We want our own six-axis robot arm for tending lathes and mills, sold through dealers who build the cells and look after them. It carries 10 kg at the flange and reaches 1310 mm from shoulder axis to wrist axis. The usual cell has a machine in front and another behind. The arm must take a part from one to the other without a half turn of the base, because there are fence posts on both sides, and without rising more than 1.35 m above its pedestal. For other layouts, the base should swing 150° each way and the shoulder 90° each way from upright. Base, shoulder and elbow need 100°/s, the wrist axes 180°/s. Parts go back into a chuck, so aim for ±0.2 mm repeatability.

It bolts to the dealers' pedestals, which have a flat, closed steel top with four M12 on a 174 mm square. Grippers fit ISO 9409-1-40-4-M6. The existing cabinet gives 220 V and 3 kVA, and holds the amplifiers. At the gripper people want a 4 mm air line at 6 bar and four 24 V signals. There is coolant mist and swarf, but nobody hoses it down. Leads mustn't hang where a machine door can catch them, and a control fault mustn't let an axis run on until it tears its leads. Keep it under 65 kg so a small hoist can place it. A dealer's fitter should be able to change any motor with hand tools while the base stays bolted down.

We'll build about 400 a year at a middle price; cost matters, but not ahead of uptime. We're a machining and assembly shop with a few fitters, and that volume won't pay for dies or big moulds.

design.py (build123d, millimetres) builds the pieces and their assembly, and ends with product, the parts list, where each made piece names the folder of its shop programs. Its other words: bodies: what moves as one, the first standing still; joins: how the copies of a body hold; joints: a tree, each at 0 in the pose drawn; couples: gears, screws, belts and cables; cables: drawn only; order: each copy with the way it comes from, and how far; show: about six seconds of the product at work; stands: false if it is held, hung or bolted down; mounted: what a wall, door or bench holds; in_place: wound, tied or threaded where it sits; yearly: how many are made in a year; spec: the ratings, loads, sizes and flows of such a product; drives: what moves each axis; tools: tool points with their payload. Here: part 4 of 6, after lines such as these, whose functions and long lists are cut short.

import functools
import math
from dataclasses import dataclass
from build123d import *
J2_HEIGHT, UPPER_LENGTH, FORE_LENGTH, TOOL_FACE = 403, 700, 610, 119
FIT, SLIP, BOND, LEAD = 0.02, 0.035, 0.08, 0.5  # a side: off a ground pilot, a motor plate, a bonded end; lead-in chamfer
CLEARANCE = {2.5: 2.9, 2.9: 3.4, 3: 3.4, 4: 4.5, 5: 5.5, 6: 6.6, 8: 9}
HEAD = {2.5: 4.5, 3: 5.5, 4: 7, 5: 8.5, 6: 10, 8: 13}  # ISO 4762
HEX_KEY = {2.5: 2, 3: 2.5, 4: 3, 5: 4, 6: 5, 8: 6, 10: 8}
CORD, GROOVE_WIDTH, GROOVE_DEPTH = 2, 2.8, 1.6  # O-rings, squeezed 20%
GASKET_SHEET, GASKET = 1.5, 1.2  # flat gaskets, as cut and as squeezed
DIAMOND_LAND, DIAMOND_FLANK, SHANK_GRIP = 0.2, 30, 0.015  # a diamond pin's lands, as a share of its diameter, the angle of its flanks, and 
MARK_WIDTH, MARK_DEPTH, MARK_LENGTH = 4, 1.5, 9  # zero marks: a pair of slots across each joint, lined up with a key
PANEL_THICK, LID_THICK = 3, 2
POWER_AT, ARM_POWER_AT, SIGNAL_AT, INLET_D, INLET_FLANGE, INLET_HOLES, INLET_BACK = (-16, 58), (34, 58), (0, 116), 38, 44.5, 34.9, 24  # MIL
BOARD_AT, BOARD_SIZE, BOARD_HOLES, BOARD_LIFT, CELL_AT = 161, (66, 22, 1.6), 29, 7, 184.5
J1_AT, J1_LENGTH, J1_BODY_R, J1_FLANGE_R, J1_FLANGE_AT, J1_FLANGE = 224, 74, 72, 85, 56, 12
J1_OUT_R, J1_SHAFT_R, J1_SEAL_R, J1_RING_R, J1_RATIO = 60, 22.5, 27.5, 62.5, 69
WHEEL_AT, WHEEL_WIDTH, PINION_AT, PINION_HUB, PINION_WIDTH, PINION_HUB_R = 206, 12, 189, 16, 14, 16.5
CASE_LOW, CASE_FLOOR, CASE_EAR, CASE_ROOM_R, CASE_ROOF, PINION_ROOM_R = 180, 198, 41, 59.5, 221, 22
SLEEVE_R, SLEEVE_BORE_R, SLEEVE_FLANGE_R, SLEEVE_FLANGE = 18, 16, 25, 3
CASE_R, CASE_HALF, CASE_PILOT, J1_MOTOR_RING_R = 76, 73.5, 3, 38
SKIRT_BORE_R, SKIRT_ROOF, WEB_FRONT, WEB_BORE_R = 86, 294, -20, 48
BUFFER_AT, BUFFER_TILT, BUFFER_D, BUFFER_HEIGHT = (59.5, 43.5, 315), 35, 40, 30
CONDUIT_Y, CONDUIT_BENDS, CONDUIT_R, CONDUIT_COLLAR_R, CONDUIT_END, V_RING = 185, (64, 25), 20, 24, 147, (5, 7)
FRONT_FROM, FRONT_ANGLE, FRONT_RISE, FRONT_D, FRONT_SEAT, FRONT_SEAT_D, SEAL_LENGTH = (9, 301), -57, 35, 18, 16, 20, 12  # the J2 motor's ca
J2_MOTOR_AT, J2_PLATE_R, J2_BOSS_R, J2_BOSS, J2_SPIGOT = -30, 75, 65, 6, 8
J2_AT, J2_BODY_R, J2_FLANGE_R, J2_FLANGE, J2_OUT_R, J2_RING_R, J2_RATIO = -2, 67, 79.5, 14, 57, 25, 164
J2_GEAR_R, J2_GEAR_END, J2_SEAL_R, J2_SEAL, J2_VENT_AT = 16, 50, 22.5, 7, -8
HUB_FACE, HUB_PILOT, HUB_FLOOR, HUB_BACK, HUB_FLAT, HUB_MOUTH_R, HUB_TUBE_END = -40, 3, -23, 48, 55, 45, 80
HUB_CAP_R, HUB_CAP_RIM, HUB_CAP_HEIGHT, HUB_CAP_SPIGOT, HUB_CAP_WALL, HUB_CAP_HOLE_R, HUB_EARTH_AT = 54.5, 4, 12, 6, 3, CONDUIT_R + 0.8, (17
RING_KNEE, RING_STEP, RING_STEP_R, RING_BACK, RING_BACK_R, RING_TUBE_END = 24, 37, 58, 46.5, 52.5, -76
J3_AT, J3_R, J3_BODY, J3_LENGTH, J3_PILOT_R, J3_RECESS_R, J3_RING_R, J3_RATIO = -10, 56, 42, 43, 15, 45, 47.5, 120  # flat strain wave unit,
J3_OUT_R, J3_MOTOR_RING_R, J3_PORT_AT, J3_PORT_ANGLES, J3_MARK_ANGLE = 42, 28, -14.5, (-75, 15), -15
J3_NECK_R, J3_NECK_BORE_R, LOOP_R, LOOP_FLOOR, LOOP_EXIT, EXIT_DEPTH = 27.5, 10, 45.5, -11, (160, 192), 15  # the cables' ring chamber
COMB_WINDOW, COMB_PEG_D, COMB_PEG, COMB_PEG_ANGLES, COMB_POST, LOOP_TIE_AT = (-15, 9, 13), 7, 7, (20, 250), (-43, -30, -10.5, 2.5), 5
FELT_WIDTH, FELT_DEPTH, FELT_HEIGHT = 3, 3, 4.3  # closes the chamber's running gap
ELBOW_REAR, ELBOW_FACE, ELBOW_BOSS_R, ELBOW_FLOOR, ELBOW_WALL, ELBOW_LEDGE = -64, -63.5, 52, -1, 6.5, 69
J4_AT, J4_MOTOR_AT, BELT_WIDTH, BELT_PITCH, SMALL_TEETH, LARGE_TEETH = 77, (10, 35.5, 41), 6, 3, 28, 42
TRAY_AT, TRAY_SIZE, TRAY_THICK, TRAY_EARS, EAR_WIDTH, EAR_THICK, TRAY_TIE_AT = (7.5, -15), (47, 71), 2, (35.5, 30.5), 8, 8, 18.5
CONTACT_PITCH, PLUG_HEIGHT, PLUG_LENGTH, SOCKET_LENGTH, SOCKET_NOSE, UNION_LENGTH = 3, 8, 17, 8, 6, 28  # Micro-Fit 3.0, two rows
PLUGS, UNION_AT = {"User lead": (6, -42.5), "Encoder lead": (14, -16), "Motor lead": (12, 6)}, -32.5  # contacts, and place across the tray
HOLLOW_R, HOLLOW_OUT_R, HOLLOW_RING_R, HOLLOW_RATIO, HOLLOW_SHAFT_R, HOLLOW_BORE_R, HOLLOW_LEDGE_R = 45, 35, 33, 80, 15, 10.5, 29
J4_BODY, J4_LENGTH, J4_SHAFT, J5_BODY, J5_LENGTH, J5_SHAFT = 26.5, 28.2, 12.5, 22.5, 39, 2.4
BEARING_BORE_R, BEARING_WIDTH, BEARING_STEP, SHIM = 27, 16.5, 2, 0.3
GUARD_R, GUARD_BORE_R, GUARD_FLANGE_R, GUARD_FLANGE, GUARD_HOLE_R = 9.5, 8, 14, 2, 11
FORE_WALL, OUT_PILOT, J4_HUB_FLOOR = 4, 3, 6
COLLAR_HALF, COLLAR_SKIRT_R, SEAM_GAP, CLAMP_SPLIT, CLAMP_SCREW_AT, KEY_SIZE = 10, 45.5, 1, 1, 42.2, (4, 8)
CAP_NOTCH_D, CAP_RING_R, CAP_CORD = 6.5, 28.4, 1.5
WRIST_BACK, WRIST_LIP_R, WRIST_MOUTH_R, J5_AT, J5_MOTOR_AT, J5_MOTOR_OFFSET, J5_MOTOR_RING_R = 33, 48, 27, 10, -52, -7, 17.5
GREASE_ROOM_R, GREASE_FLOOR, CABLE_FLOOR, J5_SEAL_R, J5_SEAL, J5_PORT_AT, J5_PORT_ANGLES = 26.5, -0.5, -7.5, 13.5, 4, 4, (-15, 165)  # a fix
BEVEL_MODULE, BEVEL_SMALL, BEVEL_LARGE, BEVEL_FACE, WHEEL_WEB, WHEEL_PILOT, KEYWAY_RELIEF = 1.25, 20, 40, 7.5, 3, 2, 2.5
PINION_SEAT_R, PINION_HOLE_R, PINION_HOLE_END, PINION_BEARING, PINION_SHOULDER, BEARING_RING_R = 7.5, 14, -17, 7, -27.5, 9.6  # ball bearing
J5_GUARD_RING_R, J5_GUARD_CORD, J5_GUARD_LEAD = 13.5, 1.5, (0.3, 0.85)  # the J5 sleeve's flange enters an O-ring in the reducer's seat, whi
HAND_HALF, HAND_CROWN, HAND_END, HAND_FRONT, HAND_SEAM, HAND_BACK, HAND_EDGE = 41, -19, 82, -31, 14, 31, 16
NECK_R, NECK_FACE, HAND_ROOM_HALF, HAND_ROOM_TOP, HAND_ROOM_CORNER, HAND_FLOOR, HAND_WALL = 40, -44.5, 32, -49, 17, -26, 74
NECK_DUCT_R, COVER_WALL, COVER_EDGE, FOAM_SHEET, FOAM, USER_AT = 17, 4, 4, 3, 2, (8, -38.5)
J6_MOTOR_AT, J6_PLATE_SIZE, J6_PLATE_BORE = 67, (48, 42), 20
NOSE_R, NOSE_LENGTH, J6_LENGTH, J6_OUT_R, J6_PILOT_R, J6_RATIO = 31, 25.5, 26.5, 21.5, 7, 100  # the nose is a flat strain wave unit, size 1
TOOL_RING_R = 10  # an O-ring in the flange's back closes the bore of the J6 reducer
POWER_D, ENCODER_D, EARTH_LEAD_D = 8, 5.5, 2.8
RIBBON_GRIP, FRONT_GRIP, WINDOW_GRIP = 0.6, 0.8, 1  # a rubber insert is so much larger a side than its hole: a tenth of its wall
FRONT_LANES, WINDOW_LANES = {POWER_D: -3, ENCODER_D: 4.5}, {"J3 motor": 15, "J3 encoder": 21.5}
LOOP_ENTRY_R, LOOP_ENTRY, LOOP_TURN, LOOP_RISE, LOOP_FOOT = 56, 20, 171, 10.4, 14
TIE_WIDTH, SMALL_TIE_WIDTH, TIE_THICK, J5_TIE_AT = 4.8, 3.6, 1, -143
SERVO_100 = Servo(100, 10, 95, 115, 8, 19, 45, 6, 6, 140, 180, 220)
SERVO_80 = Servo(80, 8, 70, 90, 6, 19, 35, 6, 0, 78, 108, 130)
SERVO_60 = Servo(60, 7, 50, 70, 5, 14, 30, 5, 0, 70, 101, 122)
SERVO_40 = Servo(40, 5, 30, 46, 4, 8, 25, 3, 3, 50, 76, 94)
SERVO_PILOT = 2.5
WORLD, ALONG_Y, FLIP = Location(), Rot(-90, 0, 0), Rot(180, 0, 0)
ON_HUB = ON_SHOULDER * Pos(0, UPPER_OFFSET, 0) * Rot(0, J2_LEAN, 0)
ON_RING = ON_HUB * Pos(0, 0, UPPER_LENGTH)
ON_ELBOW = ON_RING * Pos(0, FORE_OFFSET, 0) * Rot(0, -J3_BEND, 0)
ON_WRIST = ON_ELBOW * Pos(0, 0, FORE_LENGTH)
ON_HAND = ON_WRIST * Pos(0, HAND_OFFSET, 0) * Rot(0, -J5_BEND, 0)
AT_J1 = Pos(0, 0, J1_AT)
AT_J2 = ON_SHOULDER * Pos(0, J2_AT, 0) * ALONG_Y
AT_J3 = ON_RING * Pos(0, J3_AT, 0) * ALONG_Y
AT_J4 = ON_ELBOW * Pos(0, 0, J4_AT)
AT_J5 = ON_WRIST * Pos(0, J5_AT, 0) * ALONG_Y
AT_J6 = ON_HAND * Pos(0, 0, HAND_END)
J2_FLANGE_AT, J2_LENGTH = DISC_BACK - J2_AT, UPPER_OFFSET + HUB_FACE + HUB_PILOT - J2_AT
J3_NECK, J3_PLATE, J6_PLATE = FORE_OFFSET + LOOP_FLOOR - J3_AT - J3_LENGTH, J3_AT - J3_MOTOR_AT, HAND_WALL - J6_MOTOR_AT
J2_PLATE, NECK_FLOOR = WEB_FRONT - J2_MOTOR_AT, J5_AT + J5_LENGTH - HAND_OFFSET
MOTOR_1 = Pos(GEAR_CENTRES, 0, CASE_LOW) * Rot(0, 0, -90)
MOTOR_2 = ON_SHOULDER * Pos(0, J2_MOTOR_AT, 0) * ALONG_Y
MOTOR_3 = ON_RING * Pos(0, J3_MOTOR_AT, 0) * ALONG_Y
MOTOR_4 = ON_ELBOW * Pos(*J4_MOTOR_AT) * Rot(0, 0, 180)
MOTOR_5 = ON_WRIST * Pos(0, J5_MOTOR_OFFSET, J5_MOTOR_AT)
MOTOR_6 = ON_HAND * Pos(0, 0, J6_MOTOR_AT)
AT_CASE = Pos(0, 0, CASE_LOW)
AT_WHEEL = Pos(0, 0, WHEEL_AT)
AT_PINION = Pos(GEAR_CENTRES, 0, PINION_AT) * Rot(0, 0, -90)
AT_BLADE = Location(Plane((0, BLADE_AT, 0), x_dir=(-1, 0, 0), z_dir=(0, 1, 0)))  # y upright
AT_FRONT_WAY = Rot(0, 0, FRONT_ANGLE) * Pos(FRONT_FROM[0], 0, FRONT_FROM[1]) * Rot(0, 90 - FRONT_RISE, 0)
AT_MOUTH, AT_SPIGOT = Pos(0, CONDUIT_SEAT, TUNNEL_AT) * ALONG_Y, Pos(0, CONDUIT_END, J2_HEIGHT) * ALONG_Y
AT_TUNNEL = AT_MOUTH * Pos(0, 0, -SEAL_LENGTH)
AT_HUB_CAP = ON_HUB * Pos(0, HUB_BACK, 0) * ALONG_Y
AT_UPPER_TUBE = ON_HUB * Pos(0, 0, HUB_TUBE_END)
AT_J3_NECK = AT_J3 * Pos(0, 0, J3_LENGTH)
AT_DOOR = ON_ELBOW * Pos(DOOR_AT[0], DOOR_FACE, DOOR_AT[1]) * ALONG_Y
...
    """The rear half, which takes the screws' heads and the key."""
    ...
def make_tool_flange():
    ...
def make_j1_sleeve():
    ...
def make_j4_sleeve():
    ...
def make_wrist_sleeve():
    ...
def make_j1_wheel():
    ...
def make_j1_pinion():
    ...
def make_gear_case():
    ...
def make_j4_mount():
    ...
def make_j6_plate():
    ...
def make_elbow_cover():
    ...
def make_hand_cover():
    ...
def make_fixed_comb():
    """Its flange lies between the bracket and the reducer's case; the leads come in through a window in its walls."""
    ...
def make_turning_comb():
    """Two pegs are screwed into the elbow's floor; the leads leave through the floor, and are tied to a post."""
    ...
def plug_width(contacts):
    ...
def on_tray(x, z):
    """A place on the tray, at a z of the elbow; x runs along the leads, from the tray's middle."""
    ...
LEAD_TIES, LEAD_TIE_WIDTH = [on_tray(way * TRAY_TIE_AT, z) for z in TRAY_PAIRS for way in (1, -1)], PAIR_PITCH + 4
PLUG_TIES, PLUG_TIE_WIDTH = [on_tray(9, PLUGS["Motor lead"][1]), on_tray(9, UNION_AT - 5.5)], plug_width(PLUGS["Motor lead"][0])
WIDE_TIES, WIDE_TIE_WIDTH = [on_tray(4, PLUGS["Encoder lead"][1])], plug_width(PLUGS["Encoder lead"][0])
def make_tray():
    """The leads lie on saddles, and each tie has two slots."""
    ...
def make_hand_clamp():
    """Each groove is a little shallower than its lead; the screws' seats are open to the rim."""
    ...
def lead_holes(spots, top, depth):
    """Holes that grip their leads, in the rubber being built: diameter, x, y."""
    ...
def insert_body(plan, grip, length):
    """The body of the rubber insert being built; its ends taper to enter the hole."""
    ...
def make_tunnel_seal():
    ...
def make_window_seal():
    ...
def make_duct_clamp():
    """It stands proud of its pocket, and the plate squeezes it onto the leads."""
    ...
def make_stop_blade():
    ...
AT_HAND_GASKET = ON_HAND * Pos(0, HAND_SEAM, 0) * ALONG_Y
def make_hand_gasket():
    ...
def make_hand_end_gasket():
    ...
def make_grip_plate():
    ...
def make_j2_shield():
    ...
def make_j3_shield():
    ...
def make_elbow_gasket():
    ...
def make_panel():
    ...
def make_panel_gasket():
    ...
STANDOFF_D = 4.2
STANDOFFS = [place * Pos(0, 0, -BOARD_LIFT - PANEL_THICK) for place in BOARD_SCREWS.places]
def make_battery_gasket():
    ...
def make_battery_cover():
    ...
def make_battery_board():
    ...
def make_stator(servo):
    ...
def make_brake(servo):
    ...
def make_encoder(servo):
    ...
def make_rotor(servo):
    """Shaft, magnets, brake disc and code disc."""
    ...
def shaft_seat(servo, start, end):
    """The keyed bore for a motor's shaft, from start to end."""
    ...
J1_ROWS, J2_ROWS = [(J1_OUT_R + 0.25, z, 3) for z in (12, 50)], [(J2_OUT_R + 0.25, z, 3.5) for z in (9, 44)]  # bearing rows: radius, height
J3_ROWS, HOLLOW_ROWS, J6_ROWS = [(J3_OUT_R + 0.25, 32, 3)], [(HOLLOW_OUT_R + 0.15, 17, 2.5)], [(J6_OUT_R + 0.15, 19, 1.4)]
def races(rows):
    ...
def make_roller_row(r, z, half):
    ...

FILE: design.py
def make_j1_case():
    top = J1_FLANGE_AT + J1_FLANGE
    with BuildPart() as part:
        revolve(about_z([(J1_OUT_R + 0.5, 0), (J1_BODY_R - FIT, 0, -LEAD), (J1_BODY_R - FIT, J1_FLANGE_AT), (J1_FLANGE_R, J1_FLANGE_AT), (J1_FLANGE_R, top, -LEAD), (J1_OUT_R + 0.5, top)]))
        races(J1_ROWS)
        revolve(face_groove(J1_RING_R, 0, -1), mode=Mode.SUBTRACT)
        passed(J1_CASE_SCREWS, AT_J1, sunk=J1_FLANGE)
        tapped(GEAR_CASE_SCREWS, AT_J1)
        tapped(J1_VENT, AT_J1)
    return part.part


def cycloid_discs(r, low, high):
    """The seams round the two cycloidal discs that the carrier holds."""
    for z in (low, (low + high) / 2, high):
        revolve(about_z([(r - 8, z - 0.5), (r + 1, z - 0.5), (r + 1, z + 0.5), (r - 8, z + 0.5)]), mode=Mode.SUBTRACT)


def make_j1_output():
    bore, top = J1_SEAL_R, J1_LENGTH - SLEEVE_FLANGE
    with BuildPart() as part:
        revolve(about_z([(bore, 3), (J1_OUT_R - FIT, 3), (J1_OUT_R - FIT, J1_LENGTH, -LEAD), (SLEEVE_FLANGE_R + 0.1, J1_LENGTH), (SLEEVE_FLANGE_R + 0.1, top), (SLEEVE_R + 0.1, top), (SLEEVE_R + 0.1, 62), (bore, 62), (bore, 58), (31, 58), (31, 48), (bore, 48)]))
        races(J1_ROWS)
        cycloid_discs(J1_OUT_R, 19, 43)
        passed(J1_OUT_SCREWS, AT_J1, sunk=10)
        dowelled(J1_DOWEL, AT_J1)
    return part.part


def make_j1_input():
    face, end = WHEEL_AT + WHEEL_WIDTH - J1_AT, CASE_FLOOR - J2_SEAL - 3 - J1_AT
    with BuildPart() as part:
        revolve(about_z([(SLEEVE_R + 1, end), (J1_SHAFT_R - FIT, end, -1), (J1_SHAFT_R - FIT, face), (36, face), (36, 1.5), (J1_SEAL_R - 0.05, 1.5), (J1_SEAL_R - 0.05, 48.05), (30.9, 48.05), (30.9, 57.95), (J1_SEAL_R - 0.05, 57.95), (J1_SEAL_R - 0.05, 61.5), (SLEEVE_R + 1, 61.5)]))
        tapped(WHEEL_SCREWS, AT_J1)
    return part.part


def make_j2_case():
    top, r = J2_FLANGE_AT + J2_FLANGE, J2_BODY_R - FIT
    with BuildPart() as part:
        revolve(about_z([(J2_OUT_R + 0.5, 0), (r, 0, -1), (r, J2_FLANGE_AT), (J2_FLANGE_R, J2_FLANGE_AT), (J2_FLANGE_R, top, -LEAD), (r, top), (r, J2_LENGTH - 6, -1), (J2_OUT_R + 0.5, J2_LENGTH - 6)]))
        races(J2_ROWS)
        revolve(side_groove(J2_BODY_R, J2_FLANGE_AT - 8), mode=Mode.SUBTRACT)
        passed(J2_CASE_SCREWS, AT_J2)
    return part.part


def make_j2_output():
    with BuildPart() as part:
        revolve(about_z([(J2_GEAR_R + 0.05, 2), (J2_OUT_R - FIT, 2), (J2_OUT_R - FIT, J2_LENGTH, -LEAD), (9.05, J2_LENGTH), (9.05, 24.5), (J2_GEAR_R + 0.05, 24.5)]))
        races(J2_ROWS)
        cycloid_discs(J2_OUT_R, 16, 37)
        revolve(face_groove(J2_RING_R, J2_LENGTH, 1), mode=Mode.SUBTRACT)
        tapped(J2_OUT_SCREWS, AT_J2)
        dowelled(J2_DOWEL, AT_J2)
    return part.part


def make_j2_input():
    start = J2_MOTOR_AT + 6 - J2_AT
    with BuildPart() as part:
        revolve(about_z([(0, start), (J2_GEAR_R, start, -1), (J2_GEAR_R, 24), (9, 24), (9, J2_GEAR_END), (0, J2_GEAR_END)]))
        shaft_seat(SERVO_100, start, J2_GEAR_END - J2_END_SCREW.grip)
        passed(J2_END_SCREW, AT_J2)
    return part.part


def wave_generator(r, start, end, hub_r):
    """The section of an oval cam with its thin bearing, outside the hub."""
    return about_z([(hub_r, start + 2), (r - 5, start + 2), (r - 5, start), (r, start), (r, end), (r - 5, end), (r - 5, end - 2), (hub_r, end - 2)])


J3_QUILL_R, J3_WEB, J3_CUP, J3_QUILL_END = 12, 5.5, 20, 29  # the wave generator runs in bearings of its own, and the motor's keyed shaft plugs into it


def make_j3_case():
    recess = OUT_PILOT + 0.5
    with BuildPart() as part:
        revolve(about_z([(J3_QUILL_R + 0.05, recess), (J3_RECESS_R, recess), (J3_RECESS_R, 0, -LEAD), (J3_R - FIT, 0, -LEAD), (J3_R - FIT, J3_BODY, -LEAD), (J3_OUT_R + 0.5, J3_BODY), (J3_OUT_R + 0.5, 17), (41, 17), (41, J3_WEB), (J3_QUILL_R + 0.05, J3_WEB)]))
        holes(on(WORLD, J3_WEB, evenly(19, 4, 45)), 8, J3_WEB - recess)  # grease ways
        races(J3_ROWS)
        revolve(face_groove(J3_RING_R, 0, -1), mode=Mode.SUBTRACT)
        passed(J3_CASE_SCREWS, AT_J3)
    return part.part


def make_j3_output():
    """The flexspline's cup, with the output flange."""
    with BuildPart() as part:
        revolve(about_z([(40, J3_WEB + 1), (40.8, J3_WEB + 1), (40.8, J3_CUP + 1), (J3_OUT_R, J3_CUP + 1), (J3_OUT_R, J3_LENGTH, -LEAD), (J3_PILOT_R - FIT, J3_LENGTH), (J3_PILOT_R - FIT, J3_LENGTH + OUT_PILOT, -LEAD), (0, J3_LENGTH + OUT_PILOT),
                         (0, J3_QUILL_END + 0.5), (J3_QUILL_R + 0.05, J3_QUILL_END + 0.5), (J3_QUILL_R + 0.05, J3_CUP), (40, J3_CUP)]))
        races(J3_ROWS)
        tapped(J3_OUT_SCREWS, AT_J3)
        dowelled(J3_DOWEL, AT_J3)
    return part.part


def make_j3_input():
    with BuildPart() as part:
        revolve(about_z([(0, -8), (J3_QUILL_R, -8, -LEAD), (J3_QUILL_R, J3_WEB + 0.05), (J3_QUILL_R + 2, J3_WEB + 0.05),
                         (J3_QUILL_R + 2, J3_CUP - 0.05), (J3_QUILL_R, J3_CUP - 0.05), (J3_QUILL_R, J3_QUILL_END), (0, J3_QUILL_END)]))
        revolve(wave_generator(39.95, J3_WEB + 1, 17, J3_QUILL_R - 1))
        shaft_seat(SERVO_60, -8, SERVO_60.shaft_length - J3_PLATE + 1)
    return part.part


def make_hollow_case(body):
    with BuildPart() as part:
        revolve(about_z([(HOLLOW_SHAFT_R + 0.05, 0), (HOLLOW_R - FIT, 0, -LEAD), (HOLLOW_R - FIT, body, -LEAD), (HOLLOW_OUT_R + 0.3, body), (HOLLOW_OUT_R + 0.3, 13.5), (26.5, 13.5), (26.5, 11), (25.6, 11), (25.6, 2.5), (HOLLOW_SHAFT_R + 0.05, 2.5)]))
        races(HOLLOW_ROWS)
        revolve(face_groove(HOLLOW_RING_R, 0, -1), mode=Mode.SUBTRACT)
        passed(J4_CASE_SCREWS, AT_J4)
    return part.part


def make_hollow_output(length, screws, dowel, frame):
    seat = length - GUARD_FLANGE
    with BuildPart() as part:
        revolve(about_z([(24.8, 3), (25.4, 3), (25.4, 14), (HOLLOW_OUT_R - FIT, 14), (HOLLOW_OUT_R - FIT, length, -LEAD), (GUARD_FLANGE_R + 0.1, length), (GUARD_FLANGE_R + 0.1, seat), (GUARD_R + 0.1, seat), (GUARD_R + 0.1, 24.5),
                         (HOLLOW_SHAFT_R + 0.05, 24.5), (HOLLOW_SHAFT_R + 0.05, 13), (24.8, 13)]))
        races(HOLLOW_ROWS)
        tapped(screws, frame)
        dowelled(dowel, frame)
    return part.part


def make_hollow_input(shaft, screws, frame):
    r = HOLLOW_SHAFT_R - FIT / 2
    with BuildPart() as part:
        revolve(about_z([(HOLLOW_BORE_R, -shaft), (r, -shaft, -0.3), (r, 24), (HOLLOW_BORE_R, 24)]))
        revolve(wave_generator(24.75, 3.5, 10.5, r - 1))
        tapped(screws, frame)
    return part.part


BEARING_ROWS = [(HOLLOW_ROWS[0][0], BEARING_WIDTH / 2, HOLLOW_ROWS[0][2])]


def make_outer_ring():
    with BuildPart() as part:
        revolve(about_z([(HOLLOW_OUT_R + 0.3, 0), (HOLLOW_R - FIT, 0, -LEAD), (HOLLOW_R - FIT, BEARING_WIDTH, -LEAD), (HOLLOW_OUT_R + 0.3, BEARING_WIDTH)]))
        races(BEARING_ROWS)
        passed(J4_CASE_SCREWS, AT_BEARING)
    return part.part


def make_inner_ring():
    top = BEARING_STEP + BEARING_WIDTH
    with BuildPart() as part:
        revolve(about_z([(BEARING_BORE_R, BEARING_STEP, -0.3), (HOLLOW_OUT_R, BEARING_STEP), (HOLLOW_OUT_R, top), (BEARING_BORE_R, top, -0.3)]))
        races(BEARING_ROWS)
        passed(J4_OUT_SCREWS, AT_BEARING)
        dowelled(HUB_DOWEL, AT_BEARING, depth=BEARING_WIDTH, shank=True)
    return part.part


def make_j6_case():
    pilot = SERVO_40.pilot / 2 - FIT
    with BuildPart() as part:
        revolve(about_z([(7.05, -2.5), (pilot, -2.5, -LEAD), (pilot, 0), (NOSE_R, 0), (NOSE_R, NOSE_LENGTH, -0.3), (J6_OUT_R + 0.3, NOSE_LENGTH), (J6_OUT_R + 0.3, 15.5), (21.4, 15.5), (21.4, 1.5), (7.05, 1.5)]))
        races(J6_ROWS)
        extrude(mark_slot(Plane.XY.offset(NOSE_LENGTH), NOSE_R, 90), -MARK_LENGTH, mode=Mode.SUBTRACT)
        passed(J6_CASE_SCREWS, AT_J6)
        holes(on(WORLD, NOSE_LENGTH, [tuple(seat.position)[:2] for seat in J6_CASE_SCREWS.seats(AT_J6)]), HEAD[J6_CASE_SCREWS.d] + 0.4, NOSE_LENGTH - J6_CASE_SCREWS.grip)
    return part.part


def make_j6_output():
    with BuildPart() as part:
        revolve(about_z([(20.7, 2), (21.2, 2), (21.2, 16), (J6_OUT_R, 16), (J6_OUT_R, J6_LENGTH), (J6_PILOT_R - FIT, J6_LENGTH), (J6_PILOT_R - FIT, J6_LENGTH + 2, -LEAD), (4, J6_LENGTH + 2), (4, 15.2), (20.7, 15.2)]))
        races(J6_ROWS)
        holes(TOOL_SCREWS.faces(AT_J6), TOOL_SCREWS.d, TOOL_SCREWS.depth)
        dowelled(J6_DOWEL, AT_J6)
    return part.part


def make_j6_input():
    end = J6_MOTOR_AT + SERVO_40.shaft_length - HAND_END
    with BuildPart() as part:
        revolve(about_z([(0, -6), (7, -6, -LEAD), (7, end + J6_END_SCREW.grip), (0, end + J6_END_SCREW.grip)]))
        revolve(wave_generator(20.65, 2.5, 9, 6))
        shaft_seat(SERVO_40, -6, end)
        passed(J6_END_SCREW, AT_J6)
    return part.part


# ================================================================ bought: belt drive and bevel pair
def pulley_r(teeth):
    return teeth * BELT_PITCH / (2 * math.pi) - 0.38  # HTD 3M

def pulley_teeth(teeth):
    """The toothed rim, a little wider than the belt, in the piece being built."""
    with Locations((0, 0, -0.5)):
        Cylinder(pulley_r(teeth), BELT_WIDTH + 1, align=UP)
        with PolarLocations(pulley_r(teeth) - 0.3, teeth):
            Cylinder(0.9, BELT_WIDTH + 1, align=UP, mode=Mode.SUBTRACT)


def make_motor_pulley():
    hub, flange = SERVO_40.shaft / 2 + 5.5, pulley_r(SMALL_TEETH) + 2
    with BuildPart() as part:
        pulley_teeth(SMALL_TEETH)
        revolve(about_z([(0, -8), (hub, -8, -LEAD), (hub, -1.5), (flange, -1.5), (flange, -0.5), (0, -0.5)]))
        with Locations((0, 0, BELT_WIDTH + 0.5)):
            Cylinder(flange, 1, align=UP)
        shaft_seat(SERVO_40, -8, BELT_WIDTH + 1.5)
        holes([place * Pos(0, 0, 1) for place in SMALL_PULLEY_SCREW.faces(AT_SMALL_PULLEY)], SMALL_PULLEY_SCREW.d, SMALL_PULLEY_SCREW.depth + 1)
    return part.part


def make_input_pulley():
    face = BELT_WIDTH + 0.5
    with BuildPart() as part:
        pulley_teeth(LARGE_TEETH)
        revolve(about_z([(HOLLOW_SHAFT_R, face), (HOLLOW_SHAFT_R + 3, face), (HOLLOW_SHAFT_R + 3, face + OUT_PILOT), (HOLLOW_SHAFT_R, face + OUT_PILOT, -LEAD)]))
        holes([Pos(0, 0, face)], 2 * HOLLOW_BORE_R, BELT_WIDTH + 1)
        passed(LARGE_PULLEY_SCREWS, AT_LARGE_PULLEY)
    return part.part


def make_belt():
    def loop(grow):
        large, small = pulley_r(LARGE_TEETH) + grow, pulley_r(SMALL_TEETH) + grow
        tilt = math.degrees(math.asin((large - small) / BELT_CENTRES))
        a, b = polar(large, (tilt, 180 - tilt))
        c, d = ((x, y + BELT_CENTRES) for x, y in polar(small, (tilt, 180 - tilt)))
        with BuildSketch() as sketch:
            with BuildLine():
                ThreePointArc(a, (0, -large), b)
                Line(b, d)
                ThreePointArc(d, (0, BELT_CENTRES + small), c)
                Line(c, a)
            make_face()
        return sketch.sketch

    with BuildPart() as part:
        extrude(loop(1.3), BELT_WIDTH)
        extrude(loop(FIT), BELT_WIDTH, mode=Mode.SUBTRACT)
    return part.part


def bevel_teeth(teeth, mate, first):
    """The rim of a straight bevel gear, in the piece being built: the cone's tip is at the origin, and a gap's middle lies at the angle first. Gives the heights of its two faces."""
    cone, angle, m = math.atan2(teeth, mate), math.radians(20), BEVEL_MODULE
    reach, spur = m * math.hypot(teeth, mate) / 2, m * teeth / 2 / math.cos(cone)
    toe = 1 - BEVEL_FACE / reach
    spot = lambda rise, k=1: (k * (reach * math.sin(cone) + rise * math.cos(cone)), k * (rise * math.sin(cone) - reach * math.cos(cone)))
    involute = lambda a: math.tan(a) - a
    half = lambda r: (math.pi * m / 2 + 0.16) / (2 * spur) - involute(angle) + involute(math.acos(min(spur * math.cos(angle) / r, 1)))
    flank = [((spur + rise) * math.sin(half(spur + rise)), (spur + rise) * math.cos(half(spur + rise)) - spur) for rise in (-1.25 * m, -0.6 * m, 0, 0.6 * m, 1.2 * m)]
    gap = mirrored(flank)
    sections = [outline([(k * u, k * v) for u, v in gap], Plane((spot(0, k)[0], 0, spot(0, k)[1]), x_dir=(0, 1, 0), z_dir=(math.sin(cone), 0, -math.cos(cone)))) for k in (toe - 0.03, 1.03)]
    cutter = loft(sections, ruled=True, mode=Mode.PRIVATE)
    heel, nose = spot(-2.5 * m), spot(-2.5 * m, toe)
    revolve(about_z([(0, nose[1]), nose, spot(m, toe), spot(m), heel, (0, heel[1])]))
    with PolarLocations(0, teeth, first):
        add(cutter, mode=Mode.SUBTRACT)
    return heel[1], nose[1]


def make_bevel_pinion():
    """Keyed, drawn against its shim on the shaft's end, and carried by a bearing under its teeth."""
    end, tip = J5_MOTOR_AT + SERVO_PILOT + 1, J5_MOTOR_AT + SERVO_40.shaft_length
    with BuildPart() as part:
        heel, nose = bevel_teeth(BEVEL_SMALL, BEVEL_LARGE, 270 + 180 / BEVEL_SMALL)
        revolve(about_z([(0, heel), (BEARING_RING_R - 0.6, heel), (BEARING_RING_R - 0.6, PINION_SHOULDER), (PINION_SEAT_R, PINION_SHOULDER), (PINION_SEAT_R, end, -LEAD), (0, end)]))
        shaft_seat(SERVO_40, end, tip + SHIM)
        holes([Pos(0, 0, tip + SHIM)], SERVO_40.shaft + SERVO_40.key, KEYWAY_RELIEF)  # the slotting tool runs out here
        passed(J5_END_SCREW, AT_BEVEL_PINION, sunk=nose - tip - J5_END_SCREW.grip)
    return part.part


def make_bevel_wheel():
    """A flat ring, all of it behind the cone of its roots, so that the cutter runs out. It is centred on the reducer's shaft, and screwed to its end over a shim."""
    seat, back = -WHEEL_FACE, -WHEEL_FACE - WHEEL_PILOT
    with BuildPart() as part:
        heel, nose = bevel_teeth(BEVEL_LARGE, BEVEL_SMALL, 90)
        revolve(about_z([(0, heel), (HOLLOW_SHAFT_R + 6, heel), (HOLLOW_SHAFT_R + 6, back, -0.3), (0, back)]))
        revolve(about_z([(0, back), (HOLLOW_SHAFT_R + 0.3, back), (HOLLOW_SHAFT_R, back + 0.3), (HOLLOW_SHAFT_R, seat), (HOLLOW_BORE_R, seat), (HOLLOW_BORE_R, seat + WHEEL_WEB),
                         (HOLLOW_SHAFT_R + 1.5, seat + WHEEL_WEB), (HOLLOW_SHAFT_R + 1.5, nose + 1), (0, nose + 1)]), mode=Mode.SUBTRACT)
        passed(BEVEL_WHEEL_SCREWS, AT_BEVEL_WHEEL)
    return part.part


def make_ring(bore, r, height):
    with BuildPart() as part:
        revolve(about_z([(bore, 0), (r, 0), (r, height), (bore, height)]))
    return part.part


BALL_ROW_R, BALL_D = (PINION_SEAT_R + PINION_HOLE_R) / 2, 3.4


def make_bearing_ring(bore, r):
    with BuildPart() as part:
        add(make_ring(bore, r, PINION_BEARING))
        with Locations((0, 0, PINION_BEARING / 2)):
            Torus(BALL_ROW_R, BALL_D / 2 + FIT, mode=Mode.SUBTRACT)
    return part.part


def make_shim(bore, r, frame, screws, *pins):
    """It lies on the frame's z = 0, on the face that the screws enter."""
    with BuildPart() as part:
        add(make_ring(bore, r, SHIM))
        holes([place * Pos(0, 0, SHIM) for place in screws.faces(frame)], screws.d + 0.1, SHIM)
        for pin in pins:
            holes(within(frame, [pin.place]), pin.d + 0.1, SHIM)
    return part.part


# ================================================================ bought: fittings
def make_screw(screws):
    d, length, key, (washer, lift) = screws.d, screws.length, HEX_KEY[screws.d], screws.washer
    shank = [(d / 2, lift - length, -0.12 * d), (0, lift - length)]
    head, top, key = {"ISO4762": lambda: ([(HEAD[d] / 2, d + lift, -0.1 * d), (HEAD[d] / 2, lift), *[(washer / 2, lift), (washer / 2, 0)] * bool(lift), (d / 2, 0)], d + lift, key),
                      "ISO7380": lambda: ([(0.4 * d, 0.55 * d), (0.95 * d, 0.38 * d, 0.3 * d), (0.95 * d, 0), (d / 2, 0)], 0.55 * d, 0.63 * d),
                      "ISO4026": lambda: ([(d / 2, 0)], 0, d / 2)}[screws.standard]()
    with BuildPart() as part:
        revolve(about_z([(0, top), *head, *shank]))
        with BuildSketch(Plane.XY.offset(top)):
            RegularPolygon(key / 2, 6, major_radius=False)
        extrude(amount=-0.4 * d, mode=Mode.SUBTRACT)
    return part.part


def make_tapping_screw(screws):
    d, length = screws.d, screws.length
    with BuildPart() as part:
        revolve(about_z([(0, 2.4), (2.75, 2.4, 1.1), (2.75, 0), (d / 2, 0), (d / 2, 0.8 * d - length), (0.3, -length), (0, -length)]))
        with Locations((0, 0, 2.4)), PolarLocations(0, 2, 0, 180):
            Box(3, 0.7, 1.5, align=DOWN, mode=Mode.SUBTRACT)
    return part.part


def make_key():
    with BuildPart() as part:
        extrude(key_seat(0), -KEY_SIZE[0])
    return part.part


def make_pin(d, length):
    with BuildPart() as part:
        revolve(about_z([(0, 0), (d / 2, 0, -0.1 * d), (d / 2, length, -0.1 * d), (0, length)]))
    return part.part


def make_diamond_pin(pin):
    """The shank is pressed in up to the head, at z = 0. The head slides, and bears only on two lands across y, so it clocks a joint and leaves the centring to the pilot."""
    r, shank, half, land = (pin.d - FIT) / 2, (pin.shank + SHANK_GRIP) / 2, pin.length / 2, DIAMOND_LAND * pin.d / 2
    tip = land + r * math.tan(math.radians(DIAMOND_FLANK))
    with BuildPart() as part:
        revolve(about_z([(0, -half), (shank, -half, -LEAD), (shank, 0), (r, 0), (r, half, -0.15 * pin.d), (0, half)]))
        with BuildSketch():
            Circle(pin.d)
            add(outline(mirrored([(land, -r), (tip, 0), (land, r)])), mode=Mode.SUBTRACT)
        extrude(amount=half, mode=Mode.SUBTRACT)
    return part.part


def make_o_ring(r, cord):
    with BuildPart() as part:
        Torus(r, cord / 2)
    return part.part


def make_lip_seal(shaft_r, seat_r, width=J2_SEAL):
    """DIN 3760 A; its lip opens toward +z."""
    wall = min(1.3, (seat_r - shaft_r) / 4)
    with BuildPart() as part:
        revolve(about_z([(shaft_r + 1, 0), (seat_r, 0, -0.4), (seat_r, width), (seat_r - wall, width), (seat_r - wall, 1.5), (shaft_r + 2, 1.5), (shaft_r + 1.8, width - 1), (shaft_r + 0.6, width - 1), (shaft_r, width - 1.7), (shaft_r, width - 2.3)]))
    return part.part


def make_front_seal():
    with BuildPart() as part:
        insert_body(Face(Wire.make_circle(FRONT_SEAT_D / 2 + FRONT_GRIP)), FRONT_GRIP, SEAL_LENGTH)
        lead_holes([(d, 0, y) for d, y in FRONT_LANES.items()], SEAL_LENGTH, SEAL_LENGTH)
    return part.part


def make_v_ring():
    """Its lip runs on z = 0."""
    (width, length), r = V_RING, CONDUIT_R - 0.5
    with BuildPart() as part:
        revolve(about_z([(r, length), (r + width, length), (r + width, 3), (r + 1.8, 3), (r + width + 0.3, 0.5), (r + width, -0.1), (r, 2)]))
    return part.part


PARTING = SOCKET_LENGTH - (SOCKET_LENGTH + PLUG_LENGTH) / 2  # where socket and plug meet
ALONG_X = (Align.MIN, Align.CENTER, Align.MIN)


def make_lead_plug(contacts):
    with BuildPart() as part:
        with Locations((PARTING, 0, TRAY_THICK)):
            Box(PLUG_LENGTH, plug_width(contacts), PLUG_HEIGHT, align=ALONG_X)
            with Locations((0, 0, 0.7)):
                Box(SOCKET_NOSE + 0.2, plug_width(contacts) - 1.4, PLUG_HEIGHT - 1.4, align=ALONG_X, mode=Mode.SUBTRACT)
        extrude(Pos(PARTING, 0, TRAY_THICK + PLUG_HEIGHT) * outline([(1, 0), (4, 0), (4, 1)], Plane.XZ), 1.5, both=True)  # the latch's catch
    return part.part


def make_lead_socket(contacts):
    with BuildPart() as part:
        with Locations((PARTING - SOCKET_LENGTH, 0, TRAY_THICK)):
            Box(SOCKET_LENGTH, plug_width(contacts), PLUG_HEIGHT, align=ALONG_X)
            with Locations((0, 0, 0.8)):
                Box(SOCKET_LENGTH + SOCKET_NOSE, plug_width(contacts) - 1.6, PLUG_HEIGHT - 1.6, align=ALONG_X)
        latch = [(-2.5, 0), (-1, 0), (-1, 1.2), (4.2, 1.2), (4.2, 0.2), (5.5, 1.2), (5.5, 2.2), (-7, 2.6), (-7, 1.6), (-2.5, 1.2)]
        extrude(Pos(PARTING, 0, TRAY_THICK + PLUG_HEIGHT) * outline(latch, Plane.XZ), 2, both=True)
    return part.part


def make_air_union():
    half, r = UNION_LENGTH / 2, PLUG_HEIGHT / 2
    with BuildPart() as part:
        revolve(Pos(0, 0, TRAY_THICK + r) * outline([(-half, 1.25), (-half, r - 1), (2 - half, r - 1), (2 - half, r), (half - 2, r), (half - 2, r - 1), (half, r - 1), (half, 1.25)]), Axis((0, 0, TRAY_THICK + r), (1, 0, 0)))
    return part.part


def make_small_tie(width, height):
    """A band round so much, in the YZ plane; its head lies on top."""
    with BuildPart() as part:
        with BuildSketch(Plane.YZ):
            with Locations((0, height / 2)):
                RectangleRounded(width + 2 * TIE_THICK, height + 2 * TIE_THICK, TIE_THICK)
                with Locations((width / 2 - 2, height / 2 + TIE_THICK)):
                    Rectangle(4, 2 * TIE_THICK)
                Rectangle(width, height, mode=Mode.SUBTRACT)
        extrude(amount=SMALL_TIE_WIDTH / 2, both=True)
    return part.part


def make_fitting(thread, across, nose, bore=0):
    """A socket or air fitting that is screwed into a wall, on a sealing ring of its own."""
    with BuildPart() as part:
        with BuildSketch():
            RegularPolygon(across / 2, 6, major_radius=False)
        extrude(amount=3)
        revolve(about_z([(0, -thread.length), (thread.d / 2, -thread.length, -LEAD), (thread.d / 2, 0), (nose / 2, 1), (nose / 2, 9, -LEAD), (0, 9)]))
        holes([Pos(0, 0, 9)], nose - 3, 5)
        if bore:
            holes([Pos(0, 0, 9)], bore, thread.length + 9)
    return part.part


def make_buffer():
    r, stud = BUFFER_D / 2, BUFFER_STUDS
    with BuildPart() as part:
        revolve(about_z([(0, BUFFER_HEIGHT), (r, BUFFER_HEIGHT, 3), (r, 0), (stud.d / 2, 0), (stud.d / 2, -stud.length, -LEAD), (0, -stud.length)]))
    return part.part


def make_cable_tie():
    """A band that is drawn tight round the J5 encoder and two leads."""
    half, notch = SERVO_40.side / 2 - 1, 0.26 * SERVO_40.side
    loop = [(-half, notch), (-notch, half), (notch, half), (half + 4.2, notch - 4.2), (half + 4.2, 4.2 - notch), (notch, -half), (-notch, -half), (-half, -notch)]
    with BuildPart() as part:
        with BuildSketch():
            add(outline(loop))
            offset(amount=1)
            with Locations((0, half + 2.5)):
                Rectangle(5, 5)
            add(outline(loop), mode=Mode.SUBTRACT)
        extrude(amount=TIE_WIDTH / 2, both=True)
    return part.part


def make_inlet(rings, pin, key):
    """rings: the radius and count of each ring of pins; pin: their diameter; key: the angle of the key."""
    r, flange = INLET_D / 2, INLET_SCREWS.grip
    with BuildPart() as part:
        extrude(rounded_panel(Plane.XY, INLET_FLANGE, INLET_FLANGE, 4), flange)
        revolve(about_z([(0, -INLET_BACK), (r, -INLET_BACK, -1), (r, flange + 14, -LEAD), (r - 2, flange + 14), (r - 2, flange + 3), (0, flange + 3)]))
        with Locations(Rot(0, 0, key) * Pos(0, r - 2.5, flange + 3)):
            Box(3, 2, 11, align=UP)
        with Locations(*on(WORLD, flange + 3, [(0, 0)] + [spot for ring in rings for spot in evenly(*ring)])):
            Cylinder(pin / 2, 7, align=UP)
        holes(on(WORLD, flange, corners(INLET_HOLES / 2, INLET_HOLES / 2)), CLEARANCE[INLET_SCREWS.d], flange)
    return part.part


def make_standoff():
    with BuildPart() as part:
        revolve(about_z([(1.5, 0), (STANDOFF_D / 2, 0), (STANDOFF_D / 2, BOARD_LIFT + PANEL_THICK), (1.5, BOARD_LIFT + PANEL_THICK)]))
    return part.part


def make_earth_tag():
    """A ring with a barrel that is crimped flat over one lead or two."""
    with BuildPart() as part:
        Cylinder(4, EARTH_TAG, align=UP)
        Box(2 * TAG_BARREL_R - 1, TAG_LENGTH, EARTH_TAG, align=(Align.CENTER, Align.MAX, Align.MIN))
        extrude(slot(at_y(-TAG_LENGTH), *((way * EARTH_LEAD_D / 2, TAG_BARREL_R) for way in (1, -1)), 2 * TAG_BARREL_R), -TAG_LENGTH / 2)
        holes([Pos(0, 0, EARTH_TAG)], EARTH_D + 0.3, EARTH_TAG)
    return part.part


def make_earth_stud():
    with BuildPart() as part:
        revolve(about_z([(0, 0), (EARTH_D / 2, 0), (EARTH_D / 2, EARTH_STUD, -LEAD), (0, EARTH_STUD)]))
    return part.part


def make_earth_nut():
    with BuildPart() as part:
        with BuildSketch():
            RegularPolygon(3.5, 6, major_radius=False)
        extrude(amount=3.2)
        Cylinder(3.4, 5, align=UP)
        holes([Pos(0, 0, 5)], EARTH_D, 5)
    return part.part


CELL_R, CELL_LENGTH, CELL_LIFT = 7.25, 50.5, 9.25


def make_cell():
    with BuildPart() as part:
        revolve(about_z([(0, -CELL_LENGTH / 2), (CELL_R, -CELL_LENGTH / 2, -0.4), (CELL_R, CELL_LENGTH / 2 - 1.2, -0.4), (2.5, CELL_LENGTH / 2 - 1.2), (2.5, CELL_LENGTH / 2), (0, CELL_LENGTH / 2)]))
    return part.part


def make_cell_holder():
    with BuildPart() as part:
        Box(69, 10, HOLDER_SCREWS.grip, align=UP)
        Box(CELL_LENGTH + 4, 2 * CELL_R + 2.5, CELL_LIFT + 2.6, align=UP)
        with Locations((0, 0, CELL_LIFT)):
            Cylinder(CELL_R + 0.05, CELL_LENGTH, rotation=(0, 90, 0), mode=Mode.SUBTRACT)
        passed(HOLDER_SCREWS, AT_HOLDER)
    return part.part


def fitted(screws):
    piece = make_tapping_screw(screws) if screws.standard == "TAPPING" else make_screw(screws)
    return [seat * piece for seat in screws.seats()]


def placed(places, piece):
    return [place * piece for place in places]


def rows_of(frame, rows):
    return placed([frame * Pos(0, 0, z) for r, z, half in rows], make_roller_row(*rows[0]))


def ring_at(frame, z, r, cord=CORD):
    return frame * Pos(0, 0, z) * make_o_ring(r, cord)


def dowels(*pins):
    return placed([pin.place * Pos(0, 0, -pin.length / 2) for pin in pins], make_pin(pins[0].d, pins[0].length))


def diamonds(*pins):
    """Each is a dowel, and the way that its head looks: 1 up the place's z, -1 down."""
    return placed([pin.place * (FLIP if way < 0 else WORLD) for pin, way in pins], make_diamond_pin(pins[0][0]))


def pins(places, length):
    return placed([place * FLIP for place in places], make_pin(PIN_D, length))


WRIST_MOTORS = [MOTOR_4, MOTOR_5, MOTOR_6]
RING_SET = GROOVE_DEPTH / 2  # an O-ring's middle, under its face
SQUEEZED = Pos(0, 0, (GASKET - GASKET_SHEET) / 2)  # a gasket is drawn into both its faces
AT_PINION_BEARING = AT_BEVEL_PINION * Pos(0, 0, PINION_SHOULDER - PINION_BEARING)
AT_J4_SHIM, AT_WHEEL_SHIM = AT_J4 * Pos(0, 0, J4_LENGTH), AT_J5 * Pos(0, 0, -J5_SHAFT) * FLIP
AT_LOOP_TIE = ON_ELBOW * Pos(-LANE_RADII[1], LOOP_TIE_AT, COMB_POST[2]) * Rot(0, 0, 90)
EARTH_TAGS = [AT_EARTH, AT_EARTH * Pos(0, 0, EARTH_TAG) * Rot(0, 0, 180), *[place for screws in (WRIST_EARTH, HAND_EARTH, ELBOW_EARTH, BASE_EARTH, SHOULDER_EARTH, HUB_EARTH) for place in screws.places]]

if __name__ == "__main__":
    assembly = Compound(children=[
        WORLD * make_base(),  # Base-1
        AT_BLADE * make_stop_blade(),  # J1 stop blade-1
        WORLD * make_shoulder(),  # Shoulder-1
        ON_HUB * make_hub(),  # Hub-1
        AT_UPPER_TUBE * make_upper_tube(),  # Upper tube-1
        ON_RING * make_bracket(),  # Elbow bracket-1
        AT_J3_NECK * make_j3_neck(),  # J3 neck-1
        ON_ELBOW * make_elbow(),  # Elbow housing-1
        AT_J4_HUB * make_j4_hub(),  # J4 hub-1
        AT_COLLAR * make_clamp(COLLAR_SECTION, COLLAR_SCREWS, AT_COLLAR),  # Forearm collar-1
        AT_COLLAR * make_clamp_cap(COLLAR_SECTION, COLLAR_SCREWS, AT_COLLAR),  # Collar cap-1
        AT_COLLAR * make_fore_tube(),  # Forearm tube-1
        AT_WRIST_CLAMP * make_clamp(WRIST_CLAMP_SECTION, WRIST_SCREWS, AT_WRIST_CLAMP),  # Wrist clamp-1
        AT_WRIST_CLAMP * make_clamp_cap(WRIST_CLAMP_SECTION, WRIST_SCREWS, AT_WRIST_CLAMP),  # Wrist clamp cap-1
        ON_WRIST * make_wrist(),  # Wrist housing-1
        ON_HAND * make_hand(),  # Hand housing-1
        AT_TOOL * make_tool_flange(),  # Tool flange-1
        AT_HUB_CAP * make_hub_cap(),  # Hub cap-1
        AT_WRIST_CAP * make_wrist_cap(),  # Wrist cap-1
        ON_HAND * make_hand_cover(),  # Hand cover-1
        AT_HAND_GASKET * SQUEEZED * make_hand_gasket(),  # Hand gasket-1
        ON_HAND * Pos(0, 0, HAND_WALL - FOAM_SHEET) * make_hand_end_gasket(),  # Hand end gasket-1
        AT_DOOR * SQUEEZED * make_elbow_gasket(),  # Elbow gasket-1
        AT_DOOR * Pos(0, 0, GASKET) * make_elbow_cover(),  # Elbow cover-1
        AT_PANEL * Pos(0, 0, -GASKET) * SQUEEZED * make_panel_gasket(),  # Panel gasket-1
        AT_PANEL * make_panel(),  # Connector panel-1
        AT_HATCH * Pos(0, 0, -GASKET) * SQUEEZED * make_battery_gasket(),  # Battery gasket-1
        AT_HATCH * make_battery_cover(),  # Battery cover-1
        AT_BOARD * make_battery_board(),  # Battery board-1
        AT_CASE * make_gear_case(),  # J1 gear case-1
        AT_WHEEL * make_j1_wheel(),  # J1 gear wheel-1
        AT_PINION * make_j1_pinion(),  # J1 pinion-1
        AT_J1 * Pos(0, 0, J1_LENGTH) * make_j1_sleeve(),  # J1 cable sleeve-1
        MOTOR_2 * make_j2_plate(),  # J2 motor plate-1
        MOTOR_3 * make_j3_plate(),  # J3 motor plate-1
        AT_MOUNT * make_j4_mount(),  # J4 motor mount-1
        MOTOR_6 * make_j6_plate(),  # J6 motor plate-1
        AT_J4 * Pos(0, 0, J4_LENGTH) * make_j4_sleeve(),  # J4 cable sleeve-1
        AT_J5 * Pos(0, 0, J5_LENGTH) * make_wrist_sleeve(),  # Wrist cable sleeve-1
        WORLD * make_conduit(),  # J2 conduit-1
        ON_RING * make_fixed_comb(),  # Fixed comb-1
        ON_ELBOW * make_turning_comb(),  # Turning comb-1
        AT_GRIP * make_grip_plate(),  # Duct clamp plate-1
        WORLD * make_j2_shield(),  # J2 lead cover-1
        ON_RING * make_j3_shield(),  # J3 lead cover-1
        AT_TRAY * make_tray(),  # Connector tray-1
        ON_HAND * make_hand_clamp(),  # Hand cable clamp-1
        MOTOR_1 * make_stator(SERVO_80),  # J1 motor stator-1
        MOTOR_1 * make_brake(SERVO_80),  # J1 motor brake-1
        MOTOR_1 * make_encoder(SERVO_80),  # J1 motor encoder-1
        MOTOR_1 * make_rotor(SERVO_80),  # J1 motor rotor-1
        MOTOR_2 * make_stator(SERVO_100),  # J2 motor stator-1
        MOTOR_2 * make_brake(SERVO_100),  # J2 motor brake-1
        MOTOR_2 * make_encoder(SERVO_100),  # J2 motor encoder-1
        MOTOR_2 * make_rotor(SERVO_100),  # J2 motor rotor-1
        MOTOR_3 * make_stator(SERVO_60),  # J3 motor stator-1
        MOTOR_3 * make_brake(SERVO_60),  # J3 motor brake-1
        MOTOR_3 * make_encoder(SERVO_60),  # J3 motor encoder-1
        MOTOR_3 * make_rotor(SERVO_60),  # J3 motor rotor-1
        *placed(WRIST_MOTORS, make_stator(SERVO_40)),  # Wrist motor stator
        *placed(WRIST_MOTORS, make_brake(SERVO_40)),  # Wrist motor brake
        *placed(WRIST_MOTORS, make_encoder(SERVO_40)),  # Wrist motor encoder
        *placed(WRIST_MOTORS, make_rotor(SERVO_40)),  # Wrist motor rotor
        AT_J1 * make_j1_case(),  # J1 reducer case-1
        AT_J1 * make_j1_output(),  # J1 reducer output-1
        AT_J1 * make_j1_input(),  # J1 reducer input-1
        *rows_of(AT_J1, J1_ROWS),  # J1 reducer rollers
        AT_J2 * make_j2_case(),  # J2 reducer case-1
        AT_J2 * make_j2_output(),  # J2 reducer output-1
        AT_J2 * make_j2_input(),  # J2 reducer input-1
        *rows_of(AT_J2, J2_ROWS),  # J2 reducer rollers
        AT_J3 * make_j3_case(),  # J3 reducer case-1
        AT_J3 * make_j3_output(),  # J3 reducer output-1
        AT_J3 * make_j3_input(),  # J3 reducer input-1
        *rows_of(AT_J3, J3_ROWS),  # J3 reducer rollers
        AT_J4 * make_hollow_case(J4_BODY),  # J4 reducer case-1
        AT_J4 * make_hollow_output(J4_LENGTH, J4_OUT_SCREWS, J4_DOWEL, AT_J4),  # J4 reducer output-1
        AT_J4 * make_hollow_input(J4_SHAFT, LARGE_PULLEY_SCREWS, AT_J4),  # J4 reducer input-1
        *rows_of(AT_J4, HOLLOW_ROWS),  # J4 reducer rollers
        AT_J4_SHIM * make_shim(BEARING_BORE_R, HOLLOW_OUT_R - LEAD, AT_J4_SHIM, J4_OUT_SCREWS, J4_DOWEL),  # Forearm bearing shim-1
        AT_BEARING * make_outer_ring(),  # Forearm bearing outer ring-1
        AT_BEARING * make_inner_ring(),  # Forearm bearing inner ring-1
        *rows_of(AT_BEARING, BEARING_ROWS),  # Forearm bearing rollers
        AT_J5 * make_hollow_case(J5_BODY),  # Wrist reducer case-1
        AT_J5 * make_hollow_output(J5_LENGTH, J5_OUT_SCREWS, J5_DOWEL, AT_J5),  # Wrist reducer output-1
        AT_J5 * make_hollow_input(J5_SHAFT, BEVEL_WHEEL_SCREWS, AT_J5),  # Wrist reducer input-1
        *rows_of(AT_J5, HOLLOW_ROWS),  # Wrist reducer rollers

        AT_J6 * make_j6_case(),  # J6 reducer case-1
        AT_J6 * make_j6_output(),  # J6 reducer output-1
        AT_J6 * make_j6_input(),  # J6 reducer input-1
        *rows_of(AT_J6, J6_ROWS),  # J6 reducer rollers
        AT_SMALL_PULLEY * make_motor_pulley(),  # J4 motor pulley-1
        AT_LARGE_PULLEY * make_input_pulley(),  # J4 input pulley-1
        AT_LARGE_PULLEY * Rot(0, 0, -math.degrees(math.atan2(*J4_MOTOR_AT[:2]))) * make_belt(),  # J4 belt-1
        AT_BEVEL_PINION * make_bevel_pinion(),  # J5 bevel pinion-1
        MOTOR_5 * Pos(0, 0, SERVO_40.shaft_length) * make_ring(1.55, 3, SHIM),  # Pinion shim-1
        AT_PINION_BEARING * make_bearing_ring(PINION_SEAT_R, BEARING_RING_R),  # Pinion bearing inner ring-1
        AT_PINION_BEARING * make_bearing_ring(2 * BALL_ROW_R - BEARING_RING_R, PINION_HOLE_R),  # Pinion bearing outer ring-1
        ring_at(AT_PINION_BEARING, PINION_BEARING / 2, BALL_ROW_R, BALL_D),  # Pinion bearing balls-1
        AT_BEVEL_WHEEL * make_bevel_wheel(),  # J5 bevel wheel-1
        AT_WHEEL_SHIM * make_shim(HOLLOW_BORE_R, HOLLOW_SHAFT_R - 0.05, AT_WHEEL_SHIM, BEVEL_WHEEL_SCREWS),  # Wheel shim-1
        ring_at(AT_J1, RING_SET, J1_RING_R),  # J1 O-ring-1
        ring_at(MOTOR_1, RING_SET, J1_MOTOR_RING_R),  # J1 motor O-ring-1
        ring_at(MOTOR_2, J2_PLATE_GROOVE, WEB_BORE_R - RING_SET),  # J2 plate O-ring-1
        ring_at(AT_J2, J2_FLANGE_AT - 8, J2_BODY_R - RING_SET),  # J2 case O-ring-1
        ring_at(AT_J2, J2_LENGTH - RING_SET, J2_RING_R),  # J2 output O-ring-1
        ring_at(AT_J3, RING_SET, J3_RING_R),  # J3 O-ring-1
        ring_at(MOTOR_3, RING_SET, J3_MOTOR_RING_R),  # J3 motor O-ring-1
        ring_at(AT_HUB_CAP, -HUB_CAP_SPIGOT / 2, HUB_MOUTH_R - RING_SET),  # Hub cap O-ring-1
        ring_at(AT_J5, RING_SET, HOLLOW_RING_R),  # J5 O-ring-1
        ring_at(MOTOR_5, RING_SET, J5_MOTOR_RING_R),  # J5 motor O-ring-1
        ring_at(AT_WRIST_CAP, -RING_SET * CAP_CORD / CORD, CAP_RING_R, CAP_CORD),  # Wrist cap O-ring-1
        ring_at(AT_J5, J5_LENGTH - GUARD_FLANGE / 2, J5_GUARD_RING_R, J5_GUARD_CORD),  # Wrist sleeve O-ring-1
        ring_at(AT_TOOL, RING_SET, TOOL_RING_R),  # Tool flange O-ring-1
        Pos(0, 0, CASE_FLOOR - J2_SEAL) * make_lip_seal(J1_SHAFT_R, J1_SEAL_R),  # J1 shaft seal-1
        MOTOR_2 * Pos(0, 0, J2_PLATE + J2_SPIGOT - J2_SEAL) * make_lip_seal(J2_GEAR_R, J2_SEAL_R),  # J2 shaft seal-1
        ON_WRIST * Pos(0, GREASE_FLOOR - J5_SEAL, 0) * ALONG_Y * make_lip_seal(GUARD_R, J5_SEAL_R, J5_SEAL),  # J5 shaft seal-1
        Pos(0, V_RING_AT, J2_HEIGHT) * ALONG_Y * make_v_ring(),  # Conduit V-ring-1
        *placed([AT_TUNNEL, AT_SPIGOT * Pos(0, 0, SEAL_LENGTH) * FLIP], make_tunnel_seal()),  # Tunnel seal
        AT_FRONT_WAY * Pos(0, 0, FRONT_SEAT) * make_front_seal(),  # J2 lead seal-1
        ON_RING * Pos(0, 0, RING_TUBE_END) * make_window_seal(),  # Window seal-1
        ON_RING * make_duct_clamp(),  # Duct clamp-1
        ON_ELBOW * Pos(0, ELBOW_FACE + FELT_DEPTH - FELT_HEIGHT, 0) * ALONG_Y * make_ring(LOOP_R, LOOP_R + FELT_WIDTH, FELT_HEIGHT),  # Felt ring-1
        on_tray(0, PLUGS["Motor lead"][1]) * make_lead_socket(PLUGS["Motor lead"][0]),  # Motor lead socket-1
        on_tray(0, PLUGS["Motor lead"][1]) * make_lead_plug(PLUGS["Motor lead"][0]),  # Motor lead plug-1
        on_tray(0, PLUGS["Encoder lead"][1]) * make_lead_socket(PLUGS["Encoder lead"][0]),  # Encoder lead socket-1
        on_tray(0, PLUGS["Encoder lead"][1]) * make_lead_plug(PLUGS["Encoder lead"][0]),  # Encoder lead plug-1
        on_tray(0, PLUGS["User lead"][1]) * make_lead_socket(PLUGS["User lead"][0]),  # User lead socket-1
        on_tray(0, PLUGS["User lead"][1]) * make_lead_plug(PLUGS["User lead"][0]),  # User lead plug-1
        on_tray(0, UNION_AT) * make_air_union(),  # Air union-1
        *placed(PLUG_TIES, make_small_tie(PLUG_TIE_WIDTH, TRAY_THICK + PLUG_HEIGHT)),  # Plug tie
        *placed(WIDE_TIES, make_small_tie(WIDE_TIE_WIDTH, TRAY_THICK + PLUG_HEIGHT)),  # Encoder plug tie
        *placed(LEAD_TIES, make_small_tie(LEAD_TIE_WIDTH, TRAY_THICK + PLUG_HEIGHT / 2 + 1.8)),  # Lead tie
        AT_LOOP_TIE * make_small_tie(LANE_RADII[2] - LANE_RADII[0] + 4, LOOP_FOOT - LOOP_RISE - COMB_POST[2]),  # Loop tie-1
        *placed(BUFFER_STUDS.places, make_buffer()),  # J2 buffer
        ON_WRIST * Pos(0, J5_MOTOR_OFFSET, J5_TIE_AT) * make_cable_tie(),  # Wrist cable tie-1
        AT_PANEL * Pos(*POWER_AT, PANEL_THICK) * make_inlet([(6.4, 6), (12.8, 12)], 2.4, 0),  # Inlet socket-1
        AT_PANEL * Pos(*ARM_POWER_AT, PANEL_THICK) * make_inlet([(4.8, 6), (9.2, 10), (13.6, 14)], 1.6, 45),  # Arm inlet socket-1
        AT_PANEL * Pos(*SIGNAL_AT, PANEL_THICK) * make_inlet([(3.5, 6), (7, 12), (10.5, 18), (14, 24)], 1, 90),  # Signal socket-1
        USER_SOCKET.places[0] * make_fitting(USER_SOCKET, 11, 8),  # User socket-1
        *placed(PANEL_AIR.places + HAND_AIR.places, make_fitting(HAND_AIR, 13, 9, 2.5)),  # Air fitting
        *placed(STANDOFFS, make_standoff()),  # Standoff
        AT_EARTH * Pos(0, 0, -PANEL_THICK) * make_earth_stud(),  # Earth stud-1
        *placed(EARTH_TAGS, make_earth_tag()),  # Earth tag
        AT_EARTH * Pos(0, 0, 2 * EARTH_TAG) * make_earth_nut(),  # Earth nut-1
        AT_HOLDER * make_cell_holder(),  # Cell holder-1
        AT_HOLDER * Pos(0, 0, CELL_LIFT) * Rot(0, 90, 0) * make_cell(),  # Backup cell-1
        *dowels(J1_DOWEL, J2_DOWEL),  # Output dowel
        *diamonds((J3_DOWEL, -1), (NECK_DOWEL, 1)),  # Neck dowel
        *diamonds((J5_DOWEL, -1)),  # Wrist dowel
        *diamonds((J4_DOWEL, -1), (J6_DOWEL, -1), (HUB_DOWEL, 1)),  # Flange dowel
        *pins(HUB_PINS + RING_PINS, UPPER_PIN),  # Upper tube pin
        *placed([AT_COLLAR, AT_WRIST_CLAMP], make_key()),  # Forearm key
        *fitted(BLADE_SCREWS),  # Stop blade screw
        *fitted(J1_CASE_SCREWS),  # J1 case screw
        *fitted(J1_OUT_SCREWS),  # J1 output screw
        *fitted(WHEEL_SCREWS),  # J1 wheel screw
        *fitted(GEAR_CASE_SCREWS),  # Gear case screw
        *fitted(J1_MOTOR_SCREWS),  # J1 motor screw
        *fitted(J1_PLUG),  # J1 grease plug
        *fitted(J1_VENT),  # J1 vent plug
        *fitted(PINION_SCREW),  # J1 pinion set screw
        *fitted(J2_CASE_SCREWS),  # J2 case screw
        *fitted(J2_MOTOR_SCREWS),  # J2 motor screw
        *fitted(J2_VENT),  # J2 vent plug
